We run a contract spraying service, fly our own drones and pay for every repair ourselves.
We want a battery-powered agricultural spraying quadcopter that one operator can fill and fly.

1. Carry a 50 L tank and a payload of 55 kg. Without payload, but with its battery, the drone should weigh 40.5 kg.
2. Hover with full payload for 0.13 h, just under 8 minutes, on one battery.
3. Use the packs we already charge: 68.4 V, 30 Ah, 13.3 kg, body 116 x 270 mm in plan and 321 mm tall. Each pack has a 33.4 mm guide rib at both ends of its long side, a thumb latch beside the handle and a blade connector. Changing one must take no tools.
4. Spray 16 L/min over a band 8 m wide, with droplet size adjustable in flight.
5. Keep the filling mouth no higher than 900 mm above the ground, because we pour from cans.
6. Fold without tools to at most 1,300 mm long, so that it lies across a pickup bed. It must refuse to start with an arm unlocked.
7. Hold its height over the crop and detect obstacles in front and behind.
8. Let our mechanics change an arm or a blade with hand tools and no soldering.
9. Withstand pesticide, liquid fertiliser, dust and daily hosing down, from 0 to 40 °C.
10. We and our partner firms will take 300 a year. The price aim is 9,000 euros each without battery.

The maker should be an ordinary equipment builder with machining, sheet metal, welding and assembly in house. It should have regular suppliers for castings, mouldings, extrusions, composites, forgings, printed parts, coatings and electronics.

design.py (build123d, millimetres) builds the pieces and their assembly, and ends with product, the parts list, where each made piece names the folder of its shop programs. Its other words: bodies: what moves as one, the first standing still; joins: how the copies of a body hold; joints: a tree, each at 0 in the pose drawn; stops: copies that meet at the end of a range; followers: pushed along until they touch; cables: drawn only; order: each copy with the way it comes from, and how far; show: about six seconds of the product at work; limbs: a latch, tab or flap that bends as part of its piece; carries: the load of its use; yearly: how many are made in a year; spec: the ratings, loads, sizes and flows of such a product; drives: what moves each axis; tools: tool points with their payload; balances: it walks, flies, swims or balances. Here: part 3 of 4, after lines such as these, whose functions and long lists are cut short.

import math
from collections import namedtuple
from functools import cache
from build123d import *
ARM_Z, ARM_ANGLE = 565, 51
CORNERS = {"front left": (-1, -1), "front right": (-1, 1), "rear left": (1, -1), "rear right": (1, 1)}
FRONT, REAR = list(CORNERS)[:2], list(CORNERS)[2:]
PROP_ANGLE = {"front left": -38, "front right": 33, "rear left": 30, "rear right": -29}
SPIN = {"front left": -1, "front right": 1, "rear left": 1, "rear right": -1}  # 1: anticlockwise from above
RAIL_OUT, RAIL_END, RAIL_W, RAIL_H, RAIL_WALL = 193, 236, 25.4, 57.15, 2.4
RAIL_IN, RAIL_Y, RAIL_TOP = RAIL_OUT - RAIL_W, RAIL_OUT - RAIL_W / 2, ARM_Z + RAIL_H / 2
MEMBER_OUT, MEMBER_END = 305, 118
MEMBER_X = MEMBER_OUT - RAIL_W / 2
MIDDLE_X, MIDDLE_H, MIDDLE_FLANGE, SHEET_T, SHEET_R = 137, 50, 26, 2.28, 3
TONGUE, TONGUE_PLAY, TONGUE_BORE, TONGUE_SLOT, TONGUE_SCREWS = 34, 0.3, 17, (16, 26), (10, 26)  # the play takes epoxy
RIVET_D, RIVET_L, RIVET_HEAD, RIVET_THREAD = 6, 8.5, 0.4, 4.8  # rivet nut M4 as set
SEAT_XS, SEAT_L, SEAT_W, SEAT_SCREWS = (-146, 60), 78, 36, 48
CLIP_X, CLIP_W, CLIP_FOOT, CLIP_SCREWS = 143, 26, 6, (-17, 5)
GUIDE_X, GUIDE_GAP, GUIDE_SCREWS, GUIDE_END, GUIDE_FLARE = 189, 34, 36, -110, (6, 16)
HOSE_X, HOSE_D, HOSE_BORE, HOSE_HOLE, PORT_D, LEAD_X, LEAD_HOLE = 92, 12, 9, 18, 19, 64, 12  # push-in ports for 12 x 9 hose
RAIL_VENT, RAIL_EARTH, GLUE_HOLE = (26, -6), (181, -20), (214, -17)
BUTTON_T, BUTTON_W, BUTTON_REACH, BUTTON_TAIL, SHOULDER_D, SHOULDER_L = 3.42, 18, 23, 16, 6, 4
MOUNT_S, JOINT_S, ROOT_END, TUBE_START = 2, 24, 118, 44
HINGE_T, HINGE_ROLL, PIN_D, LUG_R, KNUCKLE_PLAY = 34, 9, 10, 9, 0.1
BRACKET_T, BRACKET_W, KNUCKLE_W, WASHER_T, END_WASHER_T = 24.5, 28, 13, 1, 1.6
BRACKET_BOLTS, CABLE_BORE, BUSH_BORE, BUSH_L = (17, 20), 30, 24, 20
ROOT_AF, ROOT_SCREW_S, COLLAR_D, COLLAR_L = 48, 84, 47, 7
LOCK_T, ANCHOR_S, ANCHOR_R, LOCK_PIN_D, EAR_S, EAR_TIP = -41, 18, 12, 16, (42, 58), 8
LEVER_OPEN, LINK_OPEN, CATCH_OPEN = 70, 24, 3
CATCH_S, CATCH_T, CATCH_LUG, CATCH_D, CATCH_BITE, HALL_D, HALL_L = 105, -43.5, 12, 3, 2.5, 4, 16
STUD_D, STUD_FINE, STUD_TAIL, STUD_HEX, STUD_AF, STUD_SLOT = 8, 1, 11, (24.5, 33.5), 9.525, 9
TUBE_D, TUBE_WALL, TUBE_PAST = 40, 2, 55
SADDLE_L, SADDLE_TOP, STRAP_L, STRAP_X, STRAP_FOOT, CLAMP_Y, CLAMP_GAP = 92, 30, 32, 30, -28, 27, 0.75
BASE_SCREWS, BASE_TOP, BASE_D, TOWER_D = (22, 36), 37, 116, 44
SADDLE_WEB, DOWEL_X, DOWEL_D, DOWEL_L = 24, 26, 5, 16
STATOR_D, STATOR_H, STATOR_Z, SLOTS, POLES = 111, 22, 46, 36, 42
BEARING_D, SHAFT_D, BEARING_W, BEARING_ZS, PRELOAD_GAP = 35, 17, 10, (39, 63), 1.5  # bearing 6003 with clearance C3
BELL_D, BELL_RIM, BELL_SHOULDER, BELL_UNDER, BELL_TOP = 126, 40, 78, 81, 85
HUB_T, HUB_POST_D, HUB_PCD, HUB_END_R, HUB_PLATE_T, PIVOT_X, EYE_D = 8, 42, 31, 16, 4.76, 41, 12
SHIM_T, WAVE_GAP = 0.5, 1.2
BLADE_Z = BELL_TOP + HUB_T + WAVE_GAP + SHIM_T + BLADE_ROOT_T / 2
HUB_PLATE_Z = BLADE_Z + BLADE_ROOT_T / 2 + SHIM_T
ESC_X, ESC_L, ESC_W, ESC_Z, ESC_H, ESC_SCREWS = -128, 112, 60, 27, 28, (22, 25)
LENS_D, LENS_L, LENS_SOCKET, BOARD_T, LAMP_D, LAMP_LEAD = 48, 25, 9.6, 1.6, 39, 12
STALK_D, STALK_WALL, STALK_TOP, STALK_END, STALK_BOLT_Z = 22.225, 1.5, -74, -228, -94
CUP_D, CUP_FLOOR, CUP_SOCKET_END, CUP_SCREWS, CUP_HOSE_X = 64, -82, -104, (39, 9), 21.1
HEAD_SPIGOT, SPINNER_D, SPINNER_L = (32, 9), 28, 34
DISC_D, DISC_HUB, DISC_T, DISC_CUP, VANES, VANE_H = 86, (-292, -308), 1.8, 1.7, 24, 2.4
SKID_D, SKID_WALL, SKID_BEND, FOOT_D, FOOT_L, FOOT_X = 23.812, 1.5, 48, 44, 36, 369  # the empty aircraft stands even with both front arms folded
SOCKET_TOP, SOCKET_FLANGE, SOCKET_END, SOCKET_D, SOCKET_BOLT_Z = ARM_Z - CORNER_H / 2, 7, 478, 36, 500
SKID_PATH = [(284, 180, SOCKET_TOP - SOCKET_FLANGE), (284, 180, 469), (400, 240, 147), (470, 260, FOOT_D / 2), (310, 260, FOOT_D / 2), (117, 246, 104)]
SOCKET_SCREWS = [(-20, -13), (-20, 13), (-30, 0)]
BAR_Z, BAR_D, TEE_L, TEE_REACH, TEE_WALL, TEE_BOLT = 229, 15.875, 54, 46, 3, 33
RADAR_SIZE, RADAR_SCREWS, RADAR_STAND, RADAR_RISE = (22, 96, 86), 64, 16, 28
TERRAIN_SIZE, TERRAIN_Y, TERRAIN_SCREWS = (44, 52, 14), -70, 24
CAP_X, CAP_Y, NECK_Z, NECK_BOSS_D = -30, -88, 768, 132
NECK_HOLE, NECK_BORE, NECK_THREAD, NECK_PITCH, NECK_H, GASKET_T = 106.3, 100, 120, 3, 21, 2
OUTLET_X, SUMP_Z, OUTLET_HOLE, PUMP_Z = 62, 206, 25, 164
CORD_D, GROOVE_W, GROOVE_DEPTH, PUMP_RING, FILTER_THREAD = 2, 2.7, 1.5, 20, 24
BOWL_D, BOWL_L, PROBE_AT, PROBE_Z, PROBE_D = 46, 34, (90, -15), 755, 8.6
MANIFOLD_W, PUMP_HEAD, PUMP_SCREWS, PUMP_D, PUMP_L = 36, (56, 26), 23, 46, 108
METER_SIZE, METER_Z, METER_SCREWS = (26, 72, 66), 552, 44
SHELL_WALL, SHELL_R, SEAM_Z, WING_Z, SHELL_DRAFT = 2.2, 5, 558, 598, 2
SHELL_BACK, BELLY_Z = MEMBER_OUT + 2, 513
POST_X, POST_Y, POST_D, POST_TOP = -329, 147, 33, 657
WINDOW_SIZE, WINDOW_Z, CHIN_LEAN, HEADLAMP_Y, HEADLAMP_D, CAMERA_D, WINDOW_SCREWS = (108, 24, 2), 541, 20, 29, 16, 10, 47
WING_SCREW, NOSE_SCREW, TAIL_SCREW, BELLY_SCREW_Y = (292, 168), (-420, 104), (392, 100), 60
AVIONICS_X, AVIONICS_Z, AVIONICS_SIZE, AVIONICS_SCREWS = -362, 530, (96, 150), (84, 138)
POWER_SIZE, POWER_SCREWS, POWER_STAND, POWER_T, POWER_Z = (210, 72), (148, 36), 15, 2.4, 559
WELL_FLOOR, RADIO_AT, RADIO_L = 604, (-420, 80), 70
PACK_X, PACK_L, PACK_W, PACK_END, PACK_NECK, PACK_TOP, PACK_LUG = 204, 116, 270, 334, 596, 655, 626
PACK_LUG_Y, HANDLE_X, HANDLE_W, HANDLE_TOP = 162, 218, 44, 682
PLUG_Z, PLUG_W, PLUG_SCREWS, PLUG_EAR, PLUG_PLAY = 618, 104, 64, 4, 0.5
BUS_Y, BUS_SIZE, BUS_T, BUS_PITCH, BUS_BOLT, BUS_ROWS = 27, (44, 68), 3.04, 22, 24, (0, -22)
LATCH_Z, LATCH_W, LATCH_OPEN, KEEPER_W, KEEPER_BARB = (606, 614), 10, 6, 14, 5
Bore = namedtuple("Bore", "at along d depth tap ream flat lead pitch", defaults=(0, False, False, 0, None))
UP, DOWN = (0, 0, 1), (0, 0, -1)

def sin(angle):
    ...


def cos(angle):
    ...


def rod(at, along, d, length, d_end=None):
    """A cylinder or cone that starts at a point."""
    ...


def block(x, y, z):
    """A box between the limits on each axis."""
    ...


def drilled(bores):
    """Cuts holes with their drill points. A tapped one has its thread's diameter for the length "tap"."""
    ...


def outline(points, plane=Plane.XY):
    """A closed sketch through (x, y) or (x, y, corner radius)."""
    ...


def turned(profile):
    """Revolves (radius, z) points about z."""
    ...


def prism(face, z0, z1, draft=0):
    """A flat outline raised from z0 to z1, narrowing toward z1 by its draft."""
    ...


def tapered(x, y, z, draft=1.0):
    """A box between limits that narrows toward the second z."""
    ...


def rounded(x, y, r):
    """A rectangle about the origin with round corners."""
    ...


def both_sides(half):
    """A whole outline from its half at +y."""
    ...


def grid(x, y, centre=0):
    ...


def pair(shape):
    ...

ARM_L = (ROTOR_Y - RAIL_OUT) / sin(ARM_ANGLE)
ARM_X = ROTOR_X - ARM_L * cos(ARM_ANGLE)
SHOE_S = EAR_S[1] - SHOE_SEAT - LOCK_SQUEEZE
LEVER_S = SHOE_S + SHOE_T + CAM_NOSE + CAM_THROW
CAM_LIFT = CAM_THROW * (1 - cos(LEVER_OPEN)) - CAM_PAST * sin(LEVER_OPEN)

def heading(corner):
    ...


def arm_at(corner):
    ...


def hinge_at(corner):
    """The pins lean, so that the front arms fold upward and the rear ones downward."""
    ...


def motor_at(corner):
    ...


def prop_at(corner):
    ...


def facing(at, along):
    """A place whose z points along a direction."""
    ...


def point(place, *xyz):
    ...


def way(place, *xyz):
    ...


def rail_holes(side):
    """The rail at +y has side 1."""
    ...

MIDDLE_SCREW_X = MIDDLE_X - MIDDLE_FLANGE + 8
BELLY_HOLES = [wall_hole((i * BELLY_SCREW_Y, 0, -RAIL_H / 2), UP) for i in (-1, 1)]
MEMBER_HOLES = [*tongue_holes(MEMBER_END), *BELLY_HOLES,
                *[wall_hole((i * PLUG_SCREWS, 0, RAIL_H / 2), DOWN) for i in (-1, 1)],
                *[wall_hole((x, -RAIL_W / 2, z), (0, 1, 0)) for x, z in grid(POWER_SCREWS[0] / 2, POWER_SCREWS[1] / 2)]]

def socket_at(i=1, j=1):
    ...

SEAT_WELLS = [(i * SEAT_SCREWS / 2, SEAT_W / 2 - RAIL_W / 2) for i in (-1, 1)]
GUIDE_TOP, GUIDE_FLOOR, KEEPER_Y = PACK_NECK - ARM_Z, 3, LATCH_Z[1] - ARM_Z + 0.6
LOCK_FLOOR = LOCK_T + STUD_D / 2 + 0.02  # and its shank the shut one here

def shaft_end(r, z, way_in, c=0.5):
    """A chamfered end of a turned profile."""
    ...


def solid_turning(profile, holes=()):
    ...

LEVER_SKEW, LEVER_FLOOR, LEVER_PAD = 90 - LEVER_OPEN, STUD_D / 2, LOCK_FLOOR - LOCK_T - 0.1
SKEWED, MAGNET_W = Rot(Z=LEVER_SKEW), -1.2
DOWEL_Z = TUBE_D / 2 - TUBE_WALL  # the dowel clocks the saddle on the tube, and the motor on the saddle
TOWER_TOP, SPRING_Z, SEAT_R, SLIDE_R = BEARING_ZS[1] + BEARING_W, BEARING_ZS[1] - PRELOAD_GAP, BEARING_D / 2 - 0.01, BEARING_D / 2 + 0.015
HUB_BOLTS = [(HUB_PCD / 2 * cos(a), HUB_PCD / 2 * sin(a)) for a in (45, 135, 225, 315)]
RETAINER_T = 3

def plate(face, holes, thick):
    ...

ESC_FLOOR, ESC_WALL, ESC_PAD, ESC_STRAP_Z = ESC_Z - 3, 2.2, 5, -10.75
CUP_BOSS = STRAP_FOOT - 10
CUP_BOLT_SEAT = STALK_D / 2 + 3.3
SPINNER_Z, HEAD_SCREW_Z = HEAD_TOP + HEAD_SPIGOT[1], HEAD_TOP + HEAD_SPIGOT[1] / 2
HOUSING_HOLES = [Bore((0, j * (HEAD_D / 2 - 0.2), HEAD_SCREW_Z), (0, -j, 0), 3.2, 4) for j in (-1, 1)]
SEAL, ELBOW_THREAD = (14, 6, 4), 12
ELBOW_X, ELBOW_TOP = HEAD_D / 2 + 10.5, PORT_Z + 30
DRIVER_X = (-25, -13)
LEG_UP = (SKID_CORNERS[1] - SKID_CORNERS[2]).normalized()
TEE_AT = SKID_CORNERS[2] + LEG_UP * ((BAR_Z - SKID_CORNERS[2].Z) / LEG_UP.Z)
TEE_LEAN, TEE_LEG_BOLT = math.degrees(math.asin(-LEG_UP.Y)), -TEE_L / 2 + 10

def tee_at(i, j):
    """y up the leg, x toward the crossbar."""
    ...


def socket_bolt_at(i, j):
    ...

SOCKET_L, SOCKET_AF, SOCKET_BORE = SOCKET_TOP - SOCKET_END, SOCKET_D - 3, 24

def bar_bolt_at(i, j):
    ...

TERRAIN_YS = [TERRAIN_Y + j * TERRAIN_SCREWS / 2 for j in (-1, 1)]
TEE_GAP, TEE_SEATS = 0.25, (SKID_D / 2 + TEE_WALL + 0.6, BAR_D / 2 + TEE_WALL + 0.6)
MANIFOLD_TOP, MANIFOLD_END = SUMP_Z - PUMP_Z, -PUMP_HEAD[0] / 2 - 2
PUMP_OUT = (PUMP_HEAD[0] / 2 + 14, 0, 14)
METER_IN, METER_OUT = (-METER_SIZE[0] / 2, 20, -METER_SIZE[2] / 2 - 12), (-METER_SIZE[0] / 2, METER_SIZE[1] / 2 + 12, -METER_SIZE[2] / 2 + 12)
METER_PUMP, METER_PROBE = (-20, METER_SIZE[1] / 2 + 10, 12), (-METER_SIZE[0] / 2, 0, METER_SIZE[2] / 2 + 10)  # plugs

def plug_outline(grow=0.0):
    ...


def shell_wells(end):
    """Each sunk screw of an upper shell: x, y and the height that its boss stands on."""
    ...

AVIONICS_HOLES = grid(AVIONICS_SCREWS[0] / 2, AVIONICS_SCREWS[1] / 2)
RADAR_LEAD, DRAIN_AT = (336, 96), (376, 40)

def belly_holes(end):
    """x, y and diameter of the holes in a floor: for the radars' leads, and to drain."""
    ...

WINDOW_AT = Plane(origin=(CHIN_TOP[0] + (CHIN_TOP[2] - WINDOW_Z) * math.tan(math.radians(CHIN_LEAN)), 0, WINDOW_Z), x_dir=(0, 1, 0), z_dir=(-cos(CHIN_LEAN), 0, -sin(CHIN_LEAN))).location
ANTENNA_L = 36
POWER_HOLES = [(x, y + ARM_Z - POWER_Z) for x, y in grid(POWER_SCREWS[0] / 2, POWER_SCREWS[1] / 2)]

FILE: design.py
BUS_BOLTS = [(j * BUS_Y + k * BUS_PITCH / 2, BUS_BOLT) for j in (-1, 1) for k in (-1, 1)]
POWER_AT = Plane(origin=(MEMBER_OUT + POWER_STAND, 0, POWER_Z), x_dir=(0, 1, 0), z_dir=(1, 0, 0)).location
BOARD_R = 4


BUS_BOLT_ROOM = 12


def make_power_board():
    holes = [*[(x, y, 4.3) for x, y in POWER_HOLES], *[(x, y, BUS_BOLT_ROOM) for x, y in BUS_BOLTS], *[(x, y, POWER_PIN + 0.2) for x, y in MOTOR_PLUGS.values()]]
    return plate(rounded(*POWER_SIZE, BOARD_R), holes, POWER_T)


def make_avionics_board():
    return plate(rounded(*AVIONICS_SIZE, BOARD_R), [(x, y, 3.2) for x, y in AVIONICS_HOLES], BOARD_T)


CONTROLLER_SIZE = (46, 62, 24)


def make_flight_controller():
    with BuildPart() as unit:
        extrude(rounded(*CONTROLLER_SIZE[:2], 4), CONTROLLER_SIZE[2])
        chamfer(unit.edges().group_by(Axis.Z)[-1], 2)
    return unit.part


POWER_SOCKET, SIGNAL_SOCKET, POWER_PIN, SOCKET_KEY = (13, 13, 40), (10, 13, 11), 7, 3
# The corners that are cut off as keys; a plug enters only a socket of its own coding
CODING_A, CODING_B, CODING_C = [(1, 1), (-1, 1)], [(1, 1), (-1, -1)], [(1, 1), (1, -1)]
MOTOR_PLUGS = {(c, pole): (k * BUS_Y + j * BUS_PITCH / 2, BUS_ROWS[i < 0]) for pole, k in (("plus", -1), ("minus", 1)) for c, (i, j) in CORNERS.items()}
POWER_PLUGS = {"left atomiser": (-62, 10), "right atomiser": (62, 10), "rear left signal": (-93, 22), "rear right signal": (93, 22), "rear left sensor": (-93, 2), "rear right sensor": (93, 2),
               "link": (-93, -18), "spray": (93, -18), "rear radar": (64, -26), "terrain radar": (-64, -26)}
AVIONICS_PLUGS = {"front left signal": (38, -54), "front right signal": (38, 54), "front left sensor": (38, -37), "front right sensor": (38, 37), "link": (38, -16), "front radar": (38, 16), "camera": (-38, 0)}


def make_socket(size, coding=CODING_A):
    """A keyed, sealed socket with its plug in it."""
    x, y, z = size
    corners = []
    for i, j in ((1, -1), (1, 1), (-1, 1), (-1, -1)):
        key = [(i * x / 2, j * (y / 2 - SOCKET_KEY)), (i * (x / 2 - SOCKET_KEY), j * y / 2)]
        corners += key[::i * j] if (i, j) in coding else [(i * x / 2, j * y / 2, 1)]
    with BuildPart() as socket:
        extrude(outline(corners), z - 4)
        extrude(rounded(x - 2.5, y - 2.5, 2.5), z)
    return socket.part


def make_power_socket(coding=CODING_A):
    """One pole, with its plug in it. Its pin is soldered through the board and the bus bar."""
    body = make_socket(POWER_SOCKET, coding)
    with BuildPart() as socket:
        add(body)
        add(rod((0, 0, 0), DOWN, POWER_PIN, POWER_T + BUS_T))
    return socket.part


def bus_outline():
    return rounded(*BUS_SIZE, 3)


BUS_BAR_HOLES = [(k * BUS_PITCH / 2, y, d) for y, d in ((BUS_BOLT, 6.6), *[(row, POWER_PIN + 0.2) for row in BUS_ROWS]) for k in (-1, 1)]


def make_bus_bar():
    """It lies behind the power board and carries the motors' current, from two bolts in the battery socket to four power sockets."""
    return plate(bus_outline(), BUS_BAR_HOLES, BUS_T)


PLUG_BACK, PLUG_FLANGE = MEMBER_OUT + POWER_STAND - BUS_T, RAIL_TOP + PLUG_EAR
PLUG_HOLES = [Bore((PLUG_BACK, y, POWER_Z + z), (-1, 0, 0), 6, 9.5, 9.5, flat=True) for y, z in BUS_BOLTS]
PLUG_BLADES, PLUG_PILOTS = [0, *[j * y for j in (-1, 1) for y in (12, 20, 28, 36)]], [-45, 45]


def plug_blade(y, play=0.0):
    return (MEMBER_X - 8 - play, MEMBER_X + 8 + play), (y - 1 - play, y + 1 + play)


def make_battery_socket():
    """The pack's pilot pins enter their funnels first. The sprung contacts float in the slots and are not drawn"""
    top = PLUG_Z - 1
    with BuildPart() as socket:
        add(prism(plug_outline(), RAIL_TOP, top))
        add(block((MEMBER_X - RAIL_W / 2 - 7, PLUG_BACK), (-PLUG_SCREWS - 6, PLUG_SCREWS + 6), (RAIL_TOP, PLUG_FLANGE)))
        add(block((MEMBER_OUT, PLUG_BACK), (-PLUG_W / 2, PLUG_W / 2), (POWER_Z + BUS_BOLT - 10, RAIL_TOP)))
        for y in PLUG_BLADES:
            add([block(*plug_blade(y, PLUG_PLAY), (top - 17, top)), tapered(*plug_blade(y, PLUG_PLAY + 1.5), (top, top - 2.5), 31)], mode=Mode.SUBTRACT)
        drilled([Bore((MEMBER_X, y, top), DOWN, 6.4, 22, flat=True, lead=2.5) for y in PLUG_PILOTS])
        add(pair(rod((MEMBER_X, PLUG_SCREWS, RAIL_TOP), UP, 5, 9)), mode=Mode.SUBTRACT)
        drilled(PLUG_HOLES)
    return socket.part


def make_socket_gasket():
    """Closed-cell foam, which the floor of the tail's well squeezes by a third."""
    with BuildPart() as gasket:
        add(prism(plug_outline(6), PLUG_FLANGE, PLUG_FLANGE + 6))
        add(prism(plug_outline(), PLUG_FLANGE, PLUG_FLANGE + 6), mode=Mode.SUBTRACT)
    return gasket.part


def pack_plan(grow=0):
    x, y, c = PACK_L / 2 + grow, PACK_W / 2 + grow, 9
    return outline(both_sides([(PACK_X - x, y - c), (PACK_X - x + c, y), (PACK_X + x - c, y), (PACK_X + x, y - c)]))


def make_battery_case():
    rib, side = GUIDE_GAP / 2 - 0.3, PACK_W / 2
    half = [(rib, PACK_NECK), (rib, PACK_END + 24), (rib - 6, PACK_END + 4)]
    with BuildPart() as case:
        add(prism(pack_plan(), PACK_END, PACK_NECK))
        chamfer(case.edges().group_by(Axis.Z)[0], 3)
        for j in (-1, 1):
            extrude(outline([(GUIDE_X + i * x, z) for i in (1, -1) for x, z in half[::i]], Plane.XZ.offset(j * (side + 4))), 5, both=True)
        for x, wide in ((PACK_X + 24, 8), (PACK_X + 41, 3)):
            add(pair(block((x, x + wide), (side - 2, side + 1), (PACK_END + 8, PACK_NECK - 8))), mode=Mode.SUBTRACT)
    return case.part


def handle_anchors():
    """The handle's ends are caught under the lid."""
    return [*pair(block((HANDLE_X - 15, HANDLE_X + 15), (82, 98), (PACK_TOP - 6, PACK_TOP))), *pair(block((HANDLE_X - 20, HANDLE_X + 20), (76, 104), (PACK_TOP - 12, PACK_TOP - 6)))]


LATCH_X = GUIDE_X + KEEPER_W / 2 + 0.3


def latch_bars(play=0.0, travel=0.0):
    """The bolt right across the pack, and the arm and stem that lead to the thumb slide."""
    stem, (low, high) = HANDLE_X - HANDLE_W / 2 - 18, LATCH_Z
    bars = [((LATCH_X, LATCH_X + LATCH_W), RAIL_IN - 0.6, high), ((stem, LATCH_X + 1), 10, high), ((stem, stem + 6), 10, PACK_TOP + 1)]
    return [block((a - play, b + play + travel), (-y - play, y + play), (low - play, top + play)) for (a, b), y, top in bars]


def make_battery_top():
    side = PACK_W / 2
    with BuildPart() as top:
        add(prism(pack_plan(), PACK_NECK, PACK_TOP))
        chamfer(top.edges().group_by(Axis.Z)[-1], 5)
        lug = outline([(side - 1, PACK_NECK), (PACK_LUG_Y, PACK_NECK, 3), (PACK_LUG_Y, PACK_LUG), (side - 1, PACK_LUG)], Plane.YZ.offset(GUIDE_X - 29))
        add(pair(Solid.extrude(lug, (77, 0, 0))))
        add(pair(block((GUIDE_X - 18, GUIDE_X + 50), (side - 8, side + 1), (PACK_LUG + 4, PACK_TOP - 9))), mode=Mode.SUBTRACT)
        add(prism(Pos(HANDLE_X + 6, 0) * rounded(HANDLE_W + 14, 120, 8), PACK_TOP, PACK_TOP - 16), mode=Mode.SUBTRACT)  # room for gloved fingers
        add(block((PACK_X + PACK_L / 2 - 1, MEMBER_X + 24), (-58, 58), (PLUG_Z, PLUG_Z + 20)))
        add([block(*plug_blade(y), (PLUG_Z - 16, PLUG_Z)) for y in PLUG_BLADES])
        for y in PLUG_PILOTS:
            add([rod((MEMBER_X, y, PLUG_Z), DOWN, 6, 18), rod((MEMBER_X, y, PLUG_Z - 18), DOWN, 6, 4, 2)])
        add([*handle_anchors(), *latch_bars(0.1, LATCH_OPEN - 0.1)], mode=Mode.SUBTRACT)
    return top.part


def make_battery_latch():
    """The thumb of the hand on the handle slides it aft, which frees both keepers at once. Its return spring lies in the pack."""
    front = HANDLE_X - HANDLE_W / 2 - LATCH_OPEN - 1
    with BuildPart() as latch:
        add(latch_bars())
        add(prism(Pos(front - 7, 0) * rounded(14, 34, 3), PACK_TOP + 0.2, PACK_TOP + 6, 10))
    return latch.part


def make_battery_handle():
    half = [(108, PACK_TOP), (56, HANDLE_TOP, 40)], [(46, HANDLE_TOP - 9, 30), (74, PACK_TOP)]
    points = [*half[0], *[(-p[0], *p[1:]) for p in half[0][::-1]], *[(-p[0], *p[1:]) for p in half[1][::-1]], *half[1]]
    with BuildPart() as handle:
        extrude(outline(points, Plane.YZ.offset(HANDLE_X)), HANDLE_W / 2, both=True)
        add(handle_anchors())
    return handle.part


# ---- Standard parts
def make_screw(name):
    """ISO4762 (cap), ISO7380 (button), ISO4026 (set) or TAPPING, with the face that bears on the work at z = 0."""
    kind, size = name.split()
    d, length = (float(v) for v in size.lstrip("M").split("x"))
    if kind == "ISO4762":
        r, high, key = {3: 2.75, 4: 3.5, 5: 4.25}[d], d, {3: 2.5, 4: 3, 5: 4}[d]
        head = [(r, 0), (r, 0.9 * d), (r - 0.08 * d, d), (0, d)]
    elif kind == "ISO7380":
        r, high, key = {3: 2.85, 4: 3.8, 5: 4.75, 6: 5.25, 8: 7}[d], 0.55 * d, {3: 2, 4: 2.5, 5: 3, 6: 4, 8: 5}[d]
        head = [(r, 0), (r, 0.15 * high), (0.8 * r, 0.68 * high, r / 2), (0.42 * r, high), (0, high)]
    elif kind == "ISO4026":
        high, key, head = 0, d / 2, [(0, 0)]
    else:
        r, high, key = 0.95 * d, 0.8 * d, 0.55 * d
        head = [(r, 0), (r, 0.55 * high), (0.68 * r, high), (0, high)]
    tip = [(0.1 * d, -length), (d / 2, 0.8 * d - length)] if kind == "TAPPING" else shaft_end(d / 2, -length, 1, min(0.12 * d, 0.6))
    with BuildPart() as screw:
        turned([(0, -length), *tip, (d / 2, 0), *head])
        with BuildSketch(Plane.XY.offset(high)):
            RegularPolygon(key / 2, 6, major_radius=False)
        extrude(amount=-max(0.55 * high, 0.3 * d), mode=Mode.SUBTRACT)
    return screw.part


def make_shoulder_screw():
    """The shoulder stands on z = 0."""
    with BuildPart() as screw:
        turned([(0, -8), *shaft_end(2, -8, 1), (2, 0), (SHOULDER_D / 2, 0), (SHOULDER_D / 2, SHOULDER_L), (6, SHOULDER_L), *shaft_end(6, SHOULDER_L + 3, -1), (0, SHOULDER_L + 3)])
        with BuildSketch(Plane.XY.offset(SHOULDER_L + 3)):
            RegularPolygon(1.5, 6, major_radius=False)
        extrude(amount=-2.2, mode=Mode.SUBTRACT)
    return screw.part


def make_dowel():
    return solid_turning([*shaft_end(DOWEL_D / 2, 0, 1), *shaft_end(DOWEL_D / 2, DOWEL_L, -1)])


def make_grommet(hole, bore, wall=RAIL_WALL):
    r = hole / 2
    with BuildPart() as grommet:
        turned([(bore / 2, -1.5), (r + 1.5, -1.5, 1), (r + 1.5, 0), (r, 0), (r, wall), (r + 0.6, wall), (r - 0.5, wall + 1.2), (bore / 2, wall + 1.2)])
    return grommet.part


def make_rivet_nut():
    """As set: its small head lies flush, and its shank has bulged behind the wall."""
    r, back, neck = RIVET_D / 2, -RAIL_WALL, RIVET_THREAD - RIVET_L
    with BuildPart() as nut:
        turned([(2.3, 0), (r + RIVET_HEAD, 0), (r, -RIVET_HEAD), (r, back), (r + 0.8, back), (r + 0.8, back - 1), (r, back - 1.2), (r, -RIVET_L), (2, -RIVET_L), (2, neck), (2.3, neck)])
    return nut.part


def make_o_ring(bore):
    with BuildPart() as seal:
        Torus((bore + CORD_D) / 2, CORD_D / 2)
    return seal.part


def make_lock_nut():
    with BuildPart() as nut:
        with BuildSketch():
            RegularPolygon(3.5, 6, major_radius=False)
        extrude(amount=3.2)
        add(rod((0, 0, 3.2), UP, 6.6, 1.8, 5.6))
        Hole(2)
    return nut.part


# ---- Where each copy stands
SIDES = (-1, 1)
HOME = Location()


def each(place, *spots, corners=CORNERS):
    return [place(c) * spot for c in corners for spot in spots or (HOME,)]


def below(x, y, z):
    """A screw that goes in upward."""
    return Pos(x, y, z) * Rot(X=180)


def upright_at(corner):
    """The hinge's frame, turned back where it lies upside down."""
    i, j = CORNERS[corner]
    return hinge_at(corner) * Rot(X=0 if i == j else 180)


def pin_at(corner):
    i, j = CORNERS[corner]
    return upright_at(corner) * Pos(JOINT_S, i * j * HINGE_T)


def esc_at(corner):
    return motor_at(corner) * Pos(ESC_X, 0, 0)


def placed(at, x, z):
    return Plane(origin=at, x_dir=x, z_dir=z).location


def clip_at(i, j):
    return placed((i * CLIP_X, j * RAIL_OUT, ARM_Z), (0, j, 0), (i * j, 0, 0))


def guide_at(j):
    return placed((GUIDE_X, j * RAIL_IN, ARM_Z), (j, 0, 0), (0, -j, 0))


def pump_at(j):
    return placed((OUTLET_X, j * MANIFOLD_W / 2, PUMP_Z), (1, 0, 0), (0, j, 0))


def bar_at(i):
    return Pos(i * TEE_AT.X, 0, BAR_Z) * Rot(Z=90 - 90 * i)


ALONG = Rot(Y=90)
PIVOTS = [Rot(Z=a) * Pos(PIVOT_X, 0, 0) for a in (0, 180)]
CCW, CW = ([c for c in CORNERS if SPIN[c] == turn] for turn in (1, -1))
LEFT, RIGHT = ([c for c in CORNERS if CORNERS[c][1] == j] for j in SIDES)
SIGNS = list(CORNERS.values())
NECK_AT, METER_AT, AVIONICS_AT = Pos(CAP_X, CAP_Y, NECK_Z), Pos(MIDDLE_X - SHEET_T, 0, METER_Z), Pos(AVIONICS_X, 0, AVIONICS_Z)
SEATS = [Pos(x, j * (RAIL_Y - SEAT_WELLS[0][1]), RAIL_TOP) * Rot(Z=90 - 90 * j) for x in SEAT_XS for j in SIDES]
BUTTONS = [Pos(CAP_X, j * RAIL_Y, RAIL_TOP - RAIL_H) * Rot(Z=-90 * j) * Rot(X=180) for j in SIDES]
INWARD, HALL_T = Rot(X=-90), LOCK_FLOOR + 0.2
RAILS, MEMBERS = [Pos(0, j * RAIL_Y, ARM_Z) for j in SIDES], [Pos(i * MEMBER_X, 0, ARM_Z) * Rot(Z=90 * i) for i in SIDES]

RIVET_NUTS = [(wall, place * facing(b.at, -Vector(b.along)))
              for wall, place, holes in zip(("Left rail-1", "Right rail-1", "End member-1", "End member-2"), RAILS + MEMBERS, (rail_holes(-1), rail_holes(1), BELLY_HOLES, MEMBER_HOLES))
              for b in holes if b.d == RIVET_D]

PLACES = {
    "Left rail": RAILS[:1],
    "Right rail": RAILS[1:],
    "End member": MEMBERS,
    "Middle member": [placed((MIDDLE_X, 0, ARM_Z), (0, -1, 0), (-1, 0, 0))],
    "Corner A": [Pos(0, 0, ARM_Z) * Rot(Z=a) for a in (180, 0)],
    "Corner B": [Pos(0, 0, ARM_Z) * Rot(Z=a) for a in (180, 0)],
    "Member screw": [facing((i * MEMBER_X, j * (MEMBER_END - back), ARM_Z + k * RAIL_H / 2), (0, 0, k)) for i, j in SIGNS for k in SIDES for back in TONGUE_SCREWS],
    "Rail screw": [facing((i * (RAIL_END - back), j * RAIL_Y, ARM_Z + k * RAIL_H / 2), (0, 0, k)) for i, j in SIGNS for k in SIDES for back in TONGUE_SCREWS],
    "Rivet nut": [place for _, place in RIVET_NUTS],
    "Middle screw": [facing((MIDDLE_SCREW_X, j * (RAIL_IN - SHEET_T), ARM_Z + k * GUIDE_SCREWS / 2), (0, -j, 0)) for j in SIDES for k in SIDES],
    "Tank seat": SEATS,
    "Seat screw": [seat * Pos(x, y, 3) for seat in SEATS for x, y in SEAT_WELLS],
    "Arm clip": [clip_at(i, j) for i, j in SIGNS],
    "Clip screw": [clip_at(i, j) * Pos(CLIP_FOOT, z) * ALONG for i, j in SIGNS for z in CLIP_SCREWS],
    "Battery guide": [guide_at(j) for j in SIDES],
    "Hose grommet": [Pos(HOSE_X, j * RAIL_Y, RAIL_TOP - RAIL_H) for j in SIDES],
    "Lead grommet": [Pos(LEAD_X, RAIL_Y, RAIL_TOP - RAIL_H), *[Pos(x, y, BELLY_Z) for i in SIDES for x, y, d in belly_holes(i) if d == LEAD_HOLE]],
    "Earth screw": [facing((RAIL_EARTH[0], j * RAIL_OUT, ARM_Z + RAIL_EARTH[1]), (0, j, 0)) for j in SIDES],
    "Tank button": BUTTONS,
    "Button washer": [button * Pos(0, 0, BUTTON_T) for button in BUTTONS],
    "Button screw": BUTTONS,
    "Guide screw": [guide_at(j) * Pos(0, k * GUIDE_SCREWS / 2, GUIDE_FLOOR) for j in SIDES for k in SIDES],

    "Leg socket": [socket_at(i, j) for i, j in SIGNS],
    "Socket screw": [socket_at(i, j) * below(x, y, -SOCKET_FLANGE) for i, j in SIGNS for x, y in SOCKET_SCREWS],
    "Skid": [Rot(Z=180), HOME],
    "Foot collar": [Pos(i * FOOT_X, j * SKID_PATH[3][1], FOOT_D / 2) * ALONG for j in SIDES for i in SIDES],
    "Leg bolt": [socket_bolt_at(i, j) * Pos(0, 0, SOCKET_AF / 2) for i, j in SIGNS],
    "Leg nut": [socket_bolt_at(i, j) * below(0, 0, -SOCKET_AF / 2) for i, j in SIGNS],
    "Tee half A": [tee_at(i, j) for i, j in SIGNS],
    "Tee half B": [tee_at(i, j) for i, j in SIGNS],
    "Tee bolt": [tee_at(i, j) * Pos(0, TEE_LEG_BOLT, TEE_SEATS[0]) for i, j in SIGNS],
    "Tee nut": [tee_at(i, j) * below(0, TEE_LEG_BOLT, -TEE_SEATS[0]) for i, j in SIGNS],
    "Bar bolt": [bar_bolt_at(i, j) * Pos(0, 0, TEE_SEATS[1]) for i, j in SIGNS],
    "Bar nut": [bar_bolt_at(i, j) * below(0, 0, -TEE_SEATS[1]) for i, j in SIGNS],
    "Crossbar": [bar_at(i) for i in SIDES],
    "Radar saddle": [bar_at(i) * placed((0, j * RADAR_SCREWS / 2, 0), (0, 1, 0), (1, 0, 0)) for i, j in SIGNS] + [bar_at(1) * placed((0, y, 0), (0, 1, 0), DOWN) for y in TERRAIN_YS],
    "Radar": [bar_at(i) for i in SIDES],
    "Radar screw": [bar_at(i) * facing((-BAR_D / 2, j * RADAR_SCREWS / 2, 0), (-1, 0, 0)) for i, j in SIGNS],
    "Terrain radar": [bar_at(1)],
    "Terrain screw": [bar_at(1) * Pos(0, y, BAR_D / 2) for y in TERRAIN_YS],

    "Hinge bracket": each(hinge_at),
    "Bracket screw": each(hinge_at, *[Pos(JOINT_S - 6, t, w) * ALONG for t, w in grid(*BRACKET_BOLTS)]),
    "Bracket bush": each(hinge_at, Pos(JOINT_S, 0) * Rot(Y=-90)),
    "Root bush": each(hinge_at, Pos(JOINT_S, 0) * ALONG),
    "Arm sensor": each(hinge_at, Pos(CATCH_S, HALL_T) * INWARD),
    "Arm root": each(hinge_at),
    "Sensor magnet": each(hinge_at, Pos(CATCH_S, LOCK_T + LEVER_PAD - 2, MAGNET_W) * INWARD),
    "Catch body": each(hinge_at, Pos(CATCH_S, CATCH_T, KNUCKLE_W)),
    "Catch pin": each(hinge_at, Pos(CATCH_S, CATCH_T, KNUCKLE_W)),
    "Hinge pin": each(pin_at),
    "End washer": each(pin_at, below(0, 0, -BRACKET_W)),
    "Hinge screw": each(pin_at, below(0, 0, -BRACKET_W - END_WASHER_T)),
    "Hinge washer": each(pin_at, Pos(0, 0, KNUCKLE_W), Pos(0, 0, -KNUCKLE_W - WASHER_T)),
    "Anchor pin": each(hinge_at, Pos(ANCHOR_S, LOCK_T)),
    "Stud set screw": each(hinge_at, Pos(ANCHOR_S, LOCK_T, STUD_D / 2 + 8)),
    "Lock stud": each(hinge_at, Pos(ANCHOR_S - STUD_TAIL, LOCK_T) * ALONG * Rot(Z=30)),
    "Lock shoe": each(hinge_at, Pos(SHOE_S, LOCK_T)),
    "Lever pin": each(hinge_at, Pos(LEVER_S, LOCK_T)),
    "Lock lever": each(hinge_at, Pos(LEVER_S, LOCK_T) * Rot(Z=-LEVER_SKEW)),
    "Left tube": each(arm_at, corners=LEFT),
    "Right tube": each(arm_at, corners=RIGHT),
    "Root screw": each(hinge_at, Pos(ROOT_SCREW_S, 0, ROOT_AF / 2), below(ROOT_SCREW_S, 0, -ROOT_AF / 2)),

    "Motor saddle": each(motor_at),
    "Saddle dowel": each(motor_at, Pos(DOWEL_X, 0, DOWEL_Z)),
    "Motor strap": each(motor_at, *[Rot(Z=a) * Pos(STRAP_X, 0) for a in (0, 180)]),
    "Strap screw": each(motor_at, *[below(x, y, -8.75) for x, y in grid(STRAP_X, CLAMP_Y)]),
    "Motor base": each(motor_at),
    "Base screw": each(motor_at, *[below(x, y, 25.5) for x, y in grid(*BASE_SCREWS)]),
    "Stator": each(motor_at),
    "Bearing outer ring": each(motor_at, *[Pos(0, 0, z) for z in BEARING_ZS]),
    "Bearing inner ring": each(motor_at, *[Pos(0, 0, z) for z in BEARING_ZS]),
    "Bearing spacer": each(prop_at, Pos(0, 0, BEARING_ZS[0] + BEARING_W)),
    "Bearing spring": each(motor_at, Pos(0, 0, SPRING_Z)),
    "Motor shaft": each(prop_at),
    "Motor bell": each(prop_at),
    "Magnet ring": each(prop_at),
    "Shaft retainer": each(prop_at, Pos(0, 0, BEARING_ZS[0] - RETAINER_T)),
    "Retainer screw": each(prop_at, below(0, 0, BEARING_ZS[0] - RETAINER_T)),
    "Hub": each(prop_at, Pos(0, 0, BELL_TOP)),
    "Hub plate": each(prop_at, Pos(0, 0, HUB_PLATE_Z)),
    "Hub screw": each(prop_at, *[Pos(x, y, HUB_PLATE_Z + HUB_PLATE_T) for x, y in HUB_BOLTS]),
    "Blade sleeve": each(prop_at, *[p * Pos(0, 0, BELL_TOP + HUB_T) for p in PIVOTS]),
    "Blade washer": each(prop_at, *[p * Pos(0, 0, HUB_PLATE_Z - SHIM_T) for p in PIVOTS]),
    "Blade shim": each(prop_at, *[p * Pos(0, 0, BELL_TOP + HUB_T + WAVE_GAP) for p in PIVOTS]),
    "Wave washer": each(prop_at, *[p * Pos(0, 0, BELL_TOP + HUB_T) for p in PIVOTS]),
    "Blade bolt": each(prop_at, *[p * Pos(0, 0, HUB_PLATE_Z + HUB_PLATE_T) for p in PIVOTS]),
    "CCW blade": each(prop_at, *[p * Pos(0, 0, BLADE_Z) for p in PIVOTS], corners=CCW),
    "CW blade": each(prop_at, *[p * Pos(0, 0, BLADE_Z) for p in PIVOTS], corners=CW),
    "Controller tray": each(esc_at),
    "Controller strap": each(esc_at),
    "Controller case": each(esc_at),
    "Speed controller": each(esc_at),
    "Controller screw": each(esc_at, *[below(x, y, ESC_STRAP_Z) for x, y in grid(*ESC_SCREWS)]),
    "Lamp board": each(motor_at, Pos(TUBE_PAST, 0) * ALONG),
    "Lamp lens": each(motor_at, Pos(TUBE_PAST + BOARD_T - LENS_SOCKET, 0) * ALONG),

    "Atomiser bracket": each(motor_at, corners=REAR),
    "Atomiser screw": each(motor_at, *[below(x, y, CUP_BOSS) for x, y in grid(*CUP_SCREWS)], corners=REAR),
    "Atomiser driver": each(motor_at, corners=REAR),
    "Atomiser stalk": each(motor_at, corners=REAR),
    "Stalk bolt": each(motor_at, facing((0, CUP_BOLT_SEAT, STALK_BOLT_Z), (0, 1, 0)), corners=REAR),
    "Stalk nut": each(motor_at, facing((0, -CUP_BOLT_SEAT, STALK_BOLT_Z), (0, -1, 0)), corners=REAR),
    "Atomiser housing": each(motor_at, corners=REAR),
    "Atomiser motor": each(motor_at, corners=REAR),
    "Atomiser rotor": each(motor_at, corners=REAR),
    "Feed head": each(motor_at, corners=REAR),
    "Head screw": each(motor_at, *[facing(b.at, -Vector(b.along)) for b in HOUSING_HOLES], corners=REAR),
    "Shaft seal": each(motor_at, Pos(0, 0, SPINNER_Z - SEAL[2]), corners=REAR),
    "Hose elbow": each(motor_at, corners=REAR),
    "Spray disc": each(motor_at, corners=REAR),
    "Disc nut": each(motor_at, below(0, 0, DISC_HUB[1]), corners=REAR),

    "Tank": [HOME],
    "Filler neck": [NECK_AT],
    "Strainer": [NECK_AT],
    "Probe grommet": [below(*PROBE_AT, PROBE_Z)],
    "Level probe": [Pos(*PROBE_AT)],
    "Filler cap": [NECK_AT],
    "Cap gasket": [NECK_AT * Pos(0, 0, NECK_H)],
    "Cap vent": [NECK_AT],
    "Manifold": [Pos(OUTLET_X, 0, PUMP_Z)],
    "Outlet filter": [Pos(OUTLET_X, 0, PUMP_Z + MANIFOLD_END)],
    "Filter seal": [Pos(OUTLET_X, 0, PUMP_Z + MANIFOLD_END - GROOVE_DEPTH / 2)],
    "Pump": [pump_at(j) for j in SIDES],
    "Pump seal": [pump_at(j) * Pos(0, 0, GROOVE_DEPTH / 2) for j in SIDES],
    "Pump rotor": [pump_at(j) for j in SIDES],
    "Pump screw": [pump_at(-1) * Pos(x, y, PUMP_HEAD[1]) for x, y in grid(PUMP_SCREWS, PUMP_SCREWS)],
    "Pump nut": [pump_at(1) * Pos(x, y, PUMP_HEAD[1]) for x, y in grid(PUMP_SCREWS, PUMP_SCREWS)],
    "Flow meter": [METER_AT],
    "Meter screw": [Pos(MIDDLE_X, j * METER_SCREWS / 2, ARM_Z) * ALONG for j in SIDES],

    "Power board": [POWER_AT],
    "Board spacer": [POWER_AT * Pos(x, y, -POWER_STAND) for x, y in POWER_HOLES],
    "Power board screw": [POWER_AT * Pos(x, y, POWER_T) for x, y in POWER_HOLES],
    "Power socket": [POWER_AT * Pos(*MOTOR_PLUGS[c, "plus"], POWER_T) for c in CORNERS],
    "Minus socket": [POWER_AT * Pos(*MOTOR_PLUGS[c, "minus"], POWER_T) for c in CORNERS],
    "Atomiser socket": [POWER_AT * Pos(x, y, POWER_T) for name, (x, y) in POWER_PLUGS.items() if "atomiser" in name],
    "Rear signal socket": [POWER_AT * Pos(x, y, POWER_T) for name, (x, y) in POWER_PLUGS.items() if "atomiser" not in name],
    "Battery socket": [HOME],
    "Battery socket screw": [Pos(MEMBER_X, j * PLUG_SCREWS, PLUG_FLANGE) for j in SIDES],
    "Socket gasket": [HOME],
    "Bus bar": [POWER_AT * Pos(j * BUS_Y, 0, -BUS_T) for j in SIDES],
    "Bus screw": [POWER_AT * Pos(x, y) for x, y in BUS_BOLTS],
    "Avionics board": [AVIONICS_AT],
    "Avionics screw": [AVIONICS_AT * Pos(x, y, BOARD_T) for x, y in AVIONICS_HOLES],
    "Flight controller": [AVIONICS_AT * Pos(0, 0, BOARD_T)],
    "Front signal socket": [AVIONICS_AT * Pos(x, y, BOARD_T) for x, y in AVIONICS_PLUGS.values()],
    "Nose belly": [HOME],
    "Tail belly": [HOME],
    "Belly screw": [below(i * MEMBER_X, j * BELLY_SCREW_Y, ARM_Z - RAIL_H / 2 - 3) for i, j in SIGNS],
    "Nose window": [WINDOW_AT],
    "Camera": [WINDOW_AT],
    "Headlamp": [WINDOW_AT * Pos(j * HEADLAMP_Y, 0) for j in SIDES],
    "Camera screw": [WINDOW_AT * Pos(j * WINDOW_SCREWS, 0, WINDOW_SIZE[2]) for j in SIDES],
    "Nose shell": [HOME],
    "Tail shell": [HOME],
    "Antenna": [Pos(POST_X, j * POST_Y, POST_TOP - SHELL_WALL) for j in SIDES],
    "Radio antenna": [Pos(RADIO_AT[0], j * RADIO_AT[1], BELLY_Z + SHELL_WALL) for j in SIDES],
    "Post screw": [Pos(x, y, z + 3) for i in SIDES for x, y, z in shell_wells(i)[:2]],
    "Wing screw": [Pos(x, y, z + 3) for i in SIDES for x, y, z in shell_wells(i)[2:]],
    "Battery case": [HOME],
    "Battery top": [HOME],
    "Battery handle": [HOME],
    "Battery latch": [HOME],
}

# Each screw that goes into metal is set with thread locker.
SCREWS = {
    "ISO7380 M3x8": ["Head screw", "Camera screw"],
    "ISO4762 M3x16": ["Atomiser screw"],
    "ISO7380 M4x8": ["Meter screw", "Earth screw"],
    "ISO7380 M4x10": ["Wing screw", "Middle screw"],
    "ISO7380 M4x12": ["Seat screw", "Guide screw", "Belly screw", "Battery socket screw"],
    "ISO4762 M4x10": ["Base screw"],
    "ISO7380 M4x14": ["Clip screw"],
    "ISO7380 M4x25": ["Power board screw"],
    "ISO4762 M4x30": ["Bar bolt", "Radar screw", "Terrain screw"],
    "ISO4762 M4x35": ["Stalk bolt"],
    "ISO4762 M4x40": ["Leg bolt", "Tee bolt", "Hub screw"],
    "ISO4762 M4x45": ["Controller screw"],
    "ISO4762 M4x95": ["Pump screw"],
    "ISO4026 M4x8": ["Stud set screw"],
    "ISO7380 M5x6": ["Root screw"],
    "ISO7380 M5x12": ["Member screw", "Rail screw"],
    "ISO4762 M5x16": ["Socket screw"],
    "ISO4762 M5x20": ["Strap screw"],
    "ISO4762 M5x25": ["Bracket screw"],
    "ISO7380 M6x12": ["Hinge screw", "Bus screw"],
    "ISO7380 M8x12": ["Retainer screw"],
    "ISO7380 M8x30": ["Blade bolt"],
    "TAPPING 2.9x9.5": ["Avionics screw"],
    "TAPPING 3.5x13": ["Post screw"],
}
NUTS = ["Leg nut", "Tee nut", "Bar nut", "Pump nut", "Stalk nut", "Disc nut"]
STANDARD = {name: size for size, names in SCREWS.items() for name in names} | dict.fromkeys(NUTS, "ISO10511 M4")


def copies(name, shape=None):
    """A piece at each of its places; screws and nuts come by their standard."""
    shape = shape or (make_lock_nut() if name in NUTS else make_screw(STANDARD[name]))
    return [place * shape for place in PLACES[name]]


# ---- Leads and hoses
def shifted(path, side, up):
    """One lane of a loom: the path's corners, moved right and up as seen along its first leg."""
    legs = [(b - a).normalized() for a, b in zip(path, path[1:])]
    right = legs[0].cross(Vector(UP)).normalized()
    offset = right * side + right.cross(legs[0]) * up
    lane = [path[0] + offset]
    for corner, before, after in zip(path[1:], legs, legs[1:]):
        mitre = (before + after).normalized()
        lane.append(corner + offset - before * (offset.dot(mitre) / before.dot(mitre)))
        offset -= mitre * (2 * offset.dot(mitre))
    return [*lane, path[-1] + offset]


def lead(d, finish, frame=(), arm=(), corner=None):
    """A cable through corners on the frame and then on an arm, bent to 3.3 diameters."""
    bodies = ["frame"] * len(frame) + [f"{corner} arm"] * len(arm)
    path = [Vector(p) for p in (*frame, *arm)]
    legs = [(b - a).normalized() for a, b in zip(path, path[1:])]
    through = [(bodies[0], path[0], legs[0])]
    for body, p, before, after in zip(bodies[1:], path[1:], legs, legs[1:]):
        cut = 3.3 * d * math.tan(math.radians(before.get_angle(after)) / 2)
        through += [(body, p - before * cut, before), (body, p + after * cut, after)] if cut > 1.5 else [(body, p, before + after)]
    through.append((bodies[-1], path[-1], legs[-1]))
    return {"d": d, "finish": finish, "through": [[body, [round(v, 2) for v in p], [round(v, 3) for v in along.normalized()]] for body, p, along in through]}


RED, BLACK, HOSE = "red rubber", "black rubber", "dark grey rubber"
POWER_D, SIGNAL_D, SPRAY_D, SENSOR_D = 7, 3, 3.5, 2  # the power and phase leads are 10 mm2 in silicone
COIL_START, COIL_END, COIL_TURNS, COIL_FLARE = TUBE_START + 16, ARM_L + ESC_X - 40, 5, 0.5  # the coil narrows toward both ends; in the front arms, which have no hose, it has one turn more
# across the arm, toward the fold and up
ARM_LANES = {"plus": (-5.3, 5.3), "minus": (-7.3, -1.5), "signal": (1.5, 9), "atomiser": (-3, -8), "sensor": (1.5, -9.5), "hose": (5.2, -1.5)}
# across the rail, outward and up
RAIL_LANES = {"plus": (-3.9, 3.5), "minus": (0.4, 9.2), "data": (2.2, 2.3), "hose": (-1, -6)}


def on_arm(corner, s, t, z):
    i, j = CORNERS[corner]
    return point(arm_at(corner), s, i * j * t, z)


def into_tube(corner, lane):
    """The last corner on the frame, and the first on the arm."""
    return [[on_arm(corner, s, *ARM_LANES[lane])] for s in (MOUNT_S + 4, COIL_START)]


def through_hinge(corner, lane, d):
    """As far as the controller. The loom is heat-set in a coil, which pays out the 65 to 95 that folding draws and pulls it back; its braided sleeve is not drawn"""
    (frame, arm), (t, z) = into_tube(corner, lane), ARM_LANES[lane]
    steps, widest, phase = 6 * (COIL_TURNS + (corner in FRONT)), TUBE_D / 2 - TUBE_WALL - 0.43 * d, math.degrees(math.atan2(z, t))
    for k in range(1, steps + 1):
        r = widest - (widest - math.hypot(t, z)) * COIL_FLARE ** min(k, steps - k)
        arm.append(on_arm(corner, COIL_START + (COIL_END - COIL_START) * k / steps, r * cos(phase + 60 * k), r * sin(phase + 60 * k)))
    return frame, arm


def to_controller(corner, lane):
    x, t, low = {"plus": (-3, -4, 4), "minus": (5, -4, -3), "signal": (0, 5, 9)}[lane]
    return [on_arm(corner, ARM_L + ESC_X + x, t, z) for z in (low, ESC_Z + ESC_PAD)]


def over_corner(corner, side, up):
    """From inside a shell, over the end member and down into the corner's pocket."""
    i, j = CORNERS[corner]
    trunk = [Vector(i * x, j * y, z) for x, y, z in ((326, 110, 614), (286, 136, 611), (279, 149, 574))]
    return shifted(trunk, -i * j * side, up)


def in_rail(j, lane, *xs):
    y, z = RAIL_LANES[lane]
    return [Vector(x, j * (RAIL_Y + y), ARM_Z + z) for x in xs]


def from_power(plug, high, run, top=612):
    """Out of a plug on the power board and up toward the corner."""
    start = point(POWER_AT, *plug, POWER_T + high)
    return [start, start + Vector(run, 0, 0), Vector(start.X + run, start.Y, top)]


def from_avionics(name, top=600):
    start = point(AVIONICS_AT, *AVIONICS_PLUGS[name], BOARD_T + SIGNAL_SOCKET[2])
    return [start, Vector(start.X, start.Y, top)]


def arm_leads(corner):
    i, j = CORNERS[corner]
    side, leads, rear = corner.split()[1], [], corner.replace("front", "rear")
    for k, (lane, finish) in enumerate((("plus", RED), ("minus", BLACK))):
        hinge, arm = through_hinge(corner, lane, POWER_D)
        frame = from_power(MOTOR_PLUGS[corner, lane], POWER_SOCKET[2], 29 - 4 * i, 611 + 4 * j)
        if i > 0:
            frame += [*over_corner(rear, 5, 8 * k - 4), on_arm(corner, -28, *ARM_LANES[lane])]
        else:
            frame += [*over_corner(rear, -5, 8 * k - 4), *in_rail(j, lane, 256, 0, -ARM_X + 12)]
        leads.append(lead(POWER_D, finish, frame + hinge, arm + to_controller(corner, lane), corner))
    for name, d, lane in (("signal", SIGNAL_D, (0, 10)), ("sensor", SENSOR_D, (-4, -9))):
        frame = from_power(POWER_PLUGS[f"{corner} {name}"], SIGNAL_SOCKET[2], 14 + d * 2) if i > 0 else from_avionics(f"{corner} {name}")
        frame += [*over_corner(corner, *lane), on_arm(corner, -28, *ARM_LANES[name])]
        hinge, arm = through_hinge(corner, name, d)
        if name == "signal":
            arm += to_controller(corner, name)
        else:  # it leaves the coil after one turn and comes back along the middle; this loop gives its slack
            arm[7:] = [point(hinge_at(corner), s, t, 0) for s, t in ((CATCH_S + 70, 0), (CATCH_S, 0), (CATCH_S, HALL_T + HALL_L))]
        leads.append(lead(d, BLACK, frame + hinge, arm, corner))
    motor = lambda *spots: [point(motor_at(corner), *spot) for spot in spots]
    board = ESC_Z + ESC_PAD
    leads += [lead(POWER_D, BLACK, arm=motor((ESC_X + 47, y, board + 1), (-54, y, board + 1), (-44, y, STATOR_Z - 5.5)), corner=corner) for y in (-POWER_D, 0, POWER_D)]
    leads.append(lead(SENSOR_D, BLACK, arm=motor((ESC_X + 10, 0, board), (ESC_X + 10, 0, LAMP_LEAD), (TUBE_PAST, 0, LAMP_LEAD)), corner=corner))
    if i > 0:
        hinge, arm = through_hinge(corner, "atomiser", SPRAY_D)
        frame = [*from_power(POWER_PLUGS[f"{side} atomiser"], SIGNAL_SOCKET[2], 16), *over_corner(corner, 2, -10), on_arm(corner, -28, *ARM_LANES["atomiser"]), *hinge]
        leads.append(lead(SPRAY_D, BLACK, frame, arm + motor((-70, 7.5, -9), (-6, 7.5, -9), (-6, 7.5, -34), (DRIVER_X[1], 7.5, -44)), corner))
        leads.append(lead(SIGNAL_D, BLACK, arm=motor((DRIVER_X[1], 0, -50), (-4.5, 0, -60), (-4.5, 0, SPINNER_Z + SPINNER_L)), corner=corner))
        hinge, arm = through_hinge(corner, "hose", HOSE_D)
        out = point(METER_AT, METER_OUT[0], j * METER_OUT[1], METER_OUT[2])
        frame = [out, out + Vector(0, j * 24, 0), (HOSE_X - 4, j * 118, 476), (HOSE_X - 4, j * RAIL_Y, 476), *in_rail(j, "hose", HOSE_X - 4, 180, ARM_X - 17), *hinge]
        leads.append(lead(HOSE_D, HOSE, frame, arm + [on_arm(corner, ARM_L - 110, 9, -4), *motor((-50, -2.5, -8), (-1, -2.5, -8), (CUP_HOSE_X, 0, -68), (CUP_HOSE_X, 0, -110), (ELBOW_X, 0, -170), (ELBOW_X, 0, ELBOW_TOP))], corner))
    return leads


def pump_leads(j):
    out, inlet = point(pump_at(j), *PUMP_OUT), point(METER_AT, METER_IN[0], j * METER_IN[1], METER_IN[2])
    end = point(pump_at(j), PUMP_D / 2, 0, PUMP_L - 30)
    plug = point(METER_AT, METER_PUMP[0], j * METER_PUMP[1], METER_PUMP[2])
    return [lead(HOSE_D, HOSE, [out, (156, out.Y, PUMP_Z), (inlet.X, inlet.Y, 290), inlet]),
            lead(SPRAY_D, BLACK, [end, (end.X + 16, end.Y, PUMP_Z), (116, j * 62, 230), (112, j * 62, 300), (112, j * 62, plug.Z), plug])]


def radar_lead(i, j, start, plug):
    """Along the crossbar and up the leg; its cable ties are not drawn"""
    hole = Vector(i * RADAR_LEAD[0], j * RADAR_LEAD[1], BELLY_Z)
    leg = lambda z: TEE_AT + LEG_UP * ((z - BAR_Z) / LEG_UP.Z) - Vector(0, SKID_D / 2 + 6, 0)
    path = [*[(i * (TEE_AT.X + x), j * y, BAR_Z + z) for x, y, z in (*start, (0, 140, 14))], *[(i * p.X, j * p.Y, p.Z) for p in (leg(BAR_Z + 24), leg(452))], hole - Vector(0, 0, 14)]
    if i < 0:
        return lead(SIGNAL_D, BLACK, [*path, hole + Vector(0, 0, 56), *from_avionics(plug, 569)[::-1]])
    end = point(POWER_AT, *POWER_PLUGS[plug], POWER_T + SIGNAL_SOCKET[2])
    return lead(SIGNAL_D, BLACK, [*path, Vector(hole.X, hole.Y, end.Z - 5), (358, j * 92, end.Z), (358, end.Y, end.Z), end])


def radar_leads():
    upright = [(RADAR_STAND + 6, y, 14) for y in (RADAR_SIZE[1] / 2 - 1, 64)]
    under = [(x, TERRAIN_SIZE[1] / 2 - TERRAIN_Y + y, z) for x, y, z in ((0, -1, -RADAR_STAND - 7), (0, 12, -RADAR_STAND - 7), (20, 22, 0))]
    return [radar_lead(-1, 1, upright, "front radar"), radar_lead(1, 1, upright, "rear radar"), radar_lead(1, -1, under, "terrain radar")]


def body_leads():
    top = point(AVIONICS_AT, 0, 0, BOARD_T + CONTROLLER_SIZE[2])
    meter = point(METER_AT, -METER_SIZE[0] / 2, METER_SIZE[1] / 2, 0)
    link = [*from_power(POWER_PLUGS["link"], SIGNAL_SOCKET[2], 26), *over_corner("rear left", -10, 7), *in_rail(-1, "data", 252, 0, -252), *over_corner("front left", -8, 0)[::-1], *from_avionics("link")[::-1]]
    spray = [*from_power(POWER_PLUGS["spray"], SIGNAL_SOCKET[2], 26), *over_corner("rear right", -10, 7), *in_rail(1, "data", 252, HOSE_X + 30), (LEAD_X, RAIL_Y, ARM_Z), (LEAD_X, RAIL_Y, 520), (100, 110, 522), (meter.X, 70, meter.Z), meter]
    camera = [*from_avionics("camera", 566), (-424, 0, 566), point(WINDOW_AT, 0, 0, -SHELL_WALL - 28), point(WINDOW_AT, 0, 0, -SHELL_WALL - 18)]
    antennas = [[(POST_X, j * POST_Y, POST_TOP - SHELL_WALL - ANTENNA_L), (POST_X, j * POST_Y, 596), (top.X, j * 100, 590), (top.X, j * 20, 590), top + Vector(0, j * 20, 0)] for j in SIDES]
    radios = [[(RADIO_AT[0] + 5, j * RADIO_AT[1], 521), (RADIO_AT[0] + 26, j * (RADIO_AT[1] + 4), 521), (RADIO_AT[0] + 26, j * (RADIO_AT[1] + 4), 578), (top.X - 14, j * 20, 578), top + Vector(-14, j * 20, 0)] for j in SIDES]
    plug = point(METER_AT, *METER_PROBE)
    probe = [(PROBE_AT[0] + 6, PROBE_AT[1], PROBE_Z + 4), (PROBE_AT[0] + 16, PROBE_AT[1], PROBE_Z + 4), (plug.X, PROBE_AT[1], 731), (plug.X, PROBE_AT[1], 680), plug + Vector(0, 0, 30), plug]
    return [lead(SPRAY_D, BLACK, link), lead(SPRAY_D, BLACK, spray), *[lead(SENSOR_D, BLACK, path) for path in (camera, probe, *antennas, *radios)]]


# ---- Names of copies, and what they do
def all_of(*names):
    return [f"{name}-{k + 1}" for name in names for k in range(len(PLACES[name]))]


def share(group, member, *names):
    """The copies that belong to one member of a group of corners, ends or sides."""
    k = list(group).index(member)
    return [f"{name}-{k * n + m + 1}" for name in names for n in [len(PLACES[name]) // len(group)] for m in range(n)]


def of(corner, *names):
    return share(CORNERS, corner, *names)


def one(corner, name):
    return of(corner, name)[0]


def tube(corner):
    return share(LEFT, corner, "Left tube")[0] if corner in LEFT else share(RIGHT, corner, "Right tube")[0]


def blades(corner):
    return share(CCW, corner, "CCW blade") if corner in CCW else share(CW, corner, "CW blade")


def clip(corner):
    """A folded arm lies in the clip at the other end of its rail."""
    return one(next(c for c, (i, j) in CORNERS.items() if (-i, j) == CORNERS[corner]), "Arm clip")


SIDE_NAMES = {-1: "left", 1: "right"}
ON_ARM = ["Arm root", "Root bush", "Arm sensor", "Catch body", "Root screw", "Motor saddle", "Saddle dowel", "Bearing spring", "Motor strap", "Strap screw", "Motor base", "Base screw", "Stator", "Bearing outer ring",
          "Controller tray", "Controller strap", "Controller case", "Speed controller", "Controller screw", "Lamp board", "Lamp lens"]
ON_ATOMISER = ["Atomiser bracket", "Atomiser screw", "Atomiser driver", "Atomiser stalk", "Stalk bolt", "Stalk nut", "Atomiser housing", "Atomiser motor", "Feed head", "Head screw", "Shaft seal", "Hose elbow"]
ON_ROTOR = ["Motor bell", "Magnet ring", "Motor shaft", "Bearing inner ring", "Bearing spacer", "Shaft retainer", "Retainer screw", "Hub", "Hub plate", "Hub screw", "Blade sleeve",
            "Blade washer", "Blade shim", "Wave washer", "Blade bolt"]


def bodies():
    found = {"frame": ["Left rail-1"], "cap": all_of("Filler cap", "Cap gasket", "Cap vent"), "battery": all_of("Battery case", "Battery top", "Battery handle"),
             "battery latch": all_of("Battery latch")}
    for c in CORNERS:
        found |= {f"{c} arm": [tube(c), *of(c, *ON_ARM), *(share(REAR, c, *ON_ATOMISER) if c in REAR else [])], f"{c} rotor": of(c, *ON_ROTOR),
                  f"{c} link": of(c, "Anchor pin", "Stud set screw", "Lock stud", "Lever pin"), f"{c} shoe": of(c, "Lock shoe"), f"{c} lever": of(c, "Lock lever", "Sensor magnet"),
                  f"{c} catch": of(c, "Catch pin")}
        found |= {f"{c} blade {k + 1}": [blade] for k, blade in enumerate(blades(c))}
    for c, j in zip(REAR, SIDES):
        found |= {f"{SIDE_NAMES[j]} disc": share(REAR, c, "Atomiser rotor", "Spray disc", "Disc nut"), f"{SIDE_NAMES[j]} impeller": share(SIDES, j, "Pump rotor"),
                  f"{SIDE_NAMES[j]} button": share(SIDES, j, "Tank button")}
    return found


def hinge(name, on, moves, place, turn=1, **more):
    return {"name": name, "type": "hinge", "on": on, "moves": moves, "at": place.position, "axis": way(place, 0, 0, turn), **more}


def slide(name, on, moves, place, travel, **more):
    return hinge(name, on, moves, place, range=[0, travel], **more) | {"type": "slide"}


def unlocking(corner):
    """In the order in which they move."""
    return [(f"{corner} catch", CATCH_OPEN), (f"{corner} lever", LEVER_OPEN), (f"{corner} shoe", CAM_LIFT), (f"{corner} link", LINK_OPEN)]


def stowed(corner):
    """Unlocked, with the blades laid together: front ones along the arm, rear ones away from it."""
    i, j = CORNERS[corner]
    square = (heading(corner) + (90 + 12 * i * j if corner in FRONT else -90) - PROP_ANGLE[corner] + 180) % 360 - 180
    first = 1 if abs(square) < 90 else -1
    spin = square if first > 0 else square - math.copysign(180, square)
    return dict(unlocking(corner)) | {f"{corner} rotor": round(spin * SPIN[corner]), f"{corner} blade 1": 88 * first, f"{corner} blade 2": -88 * first}
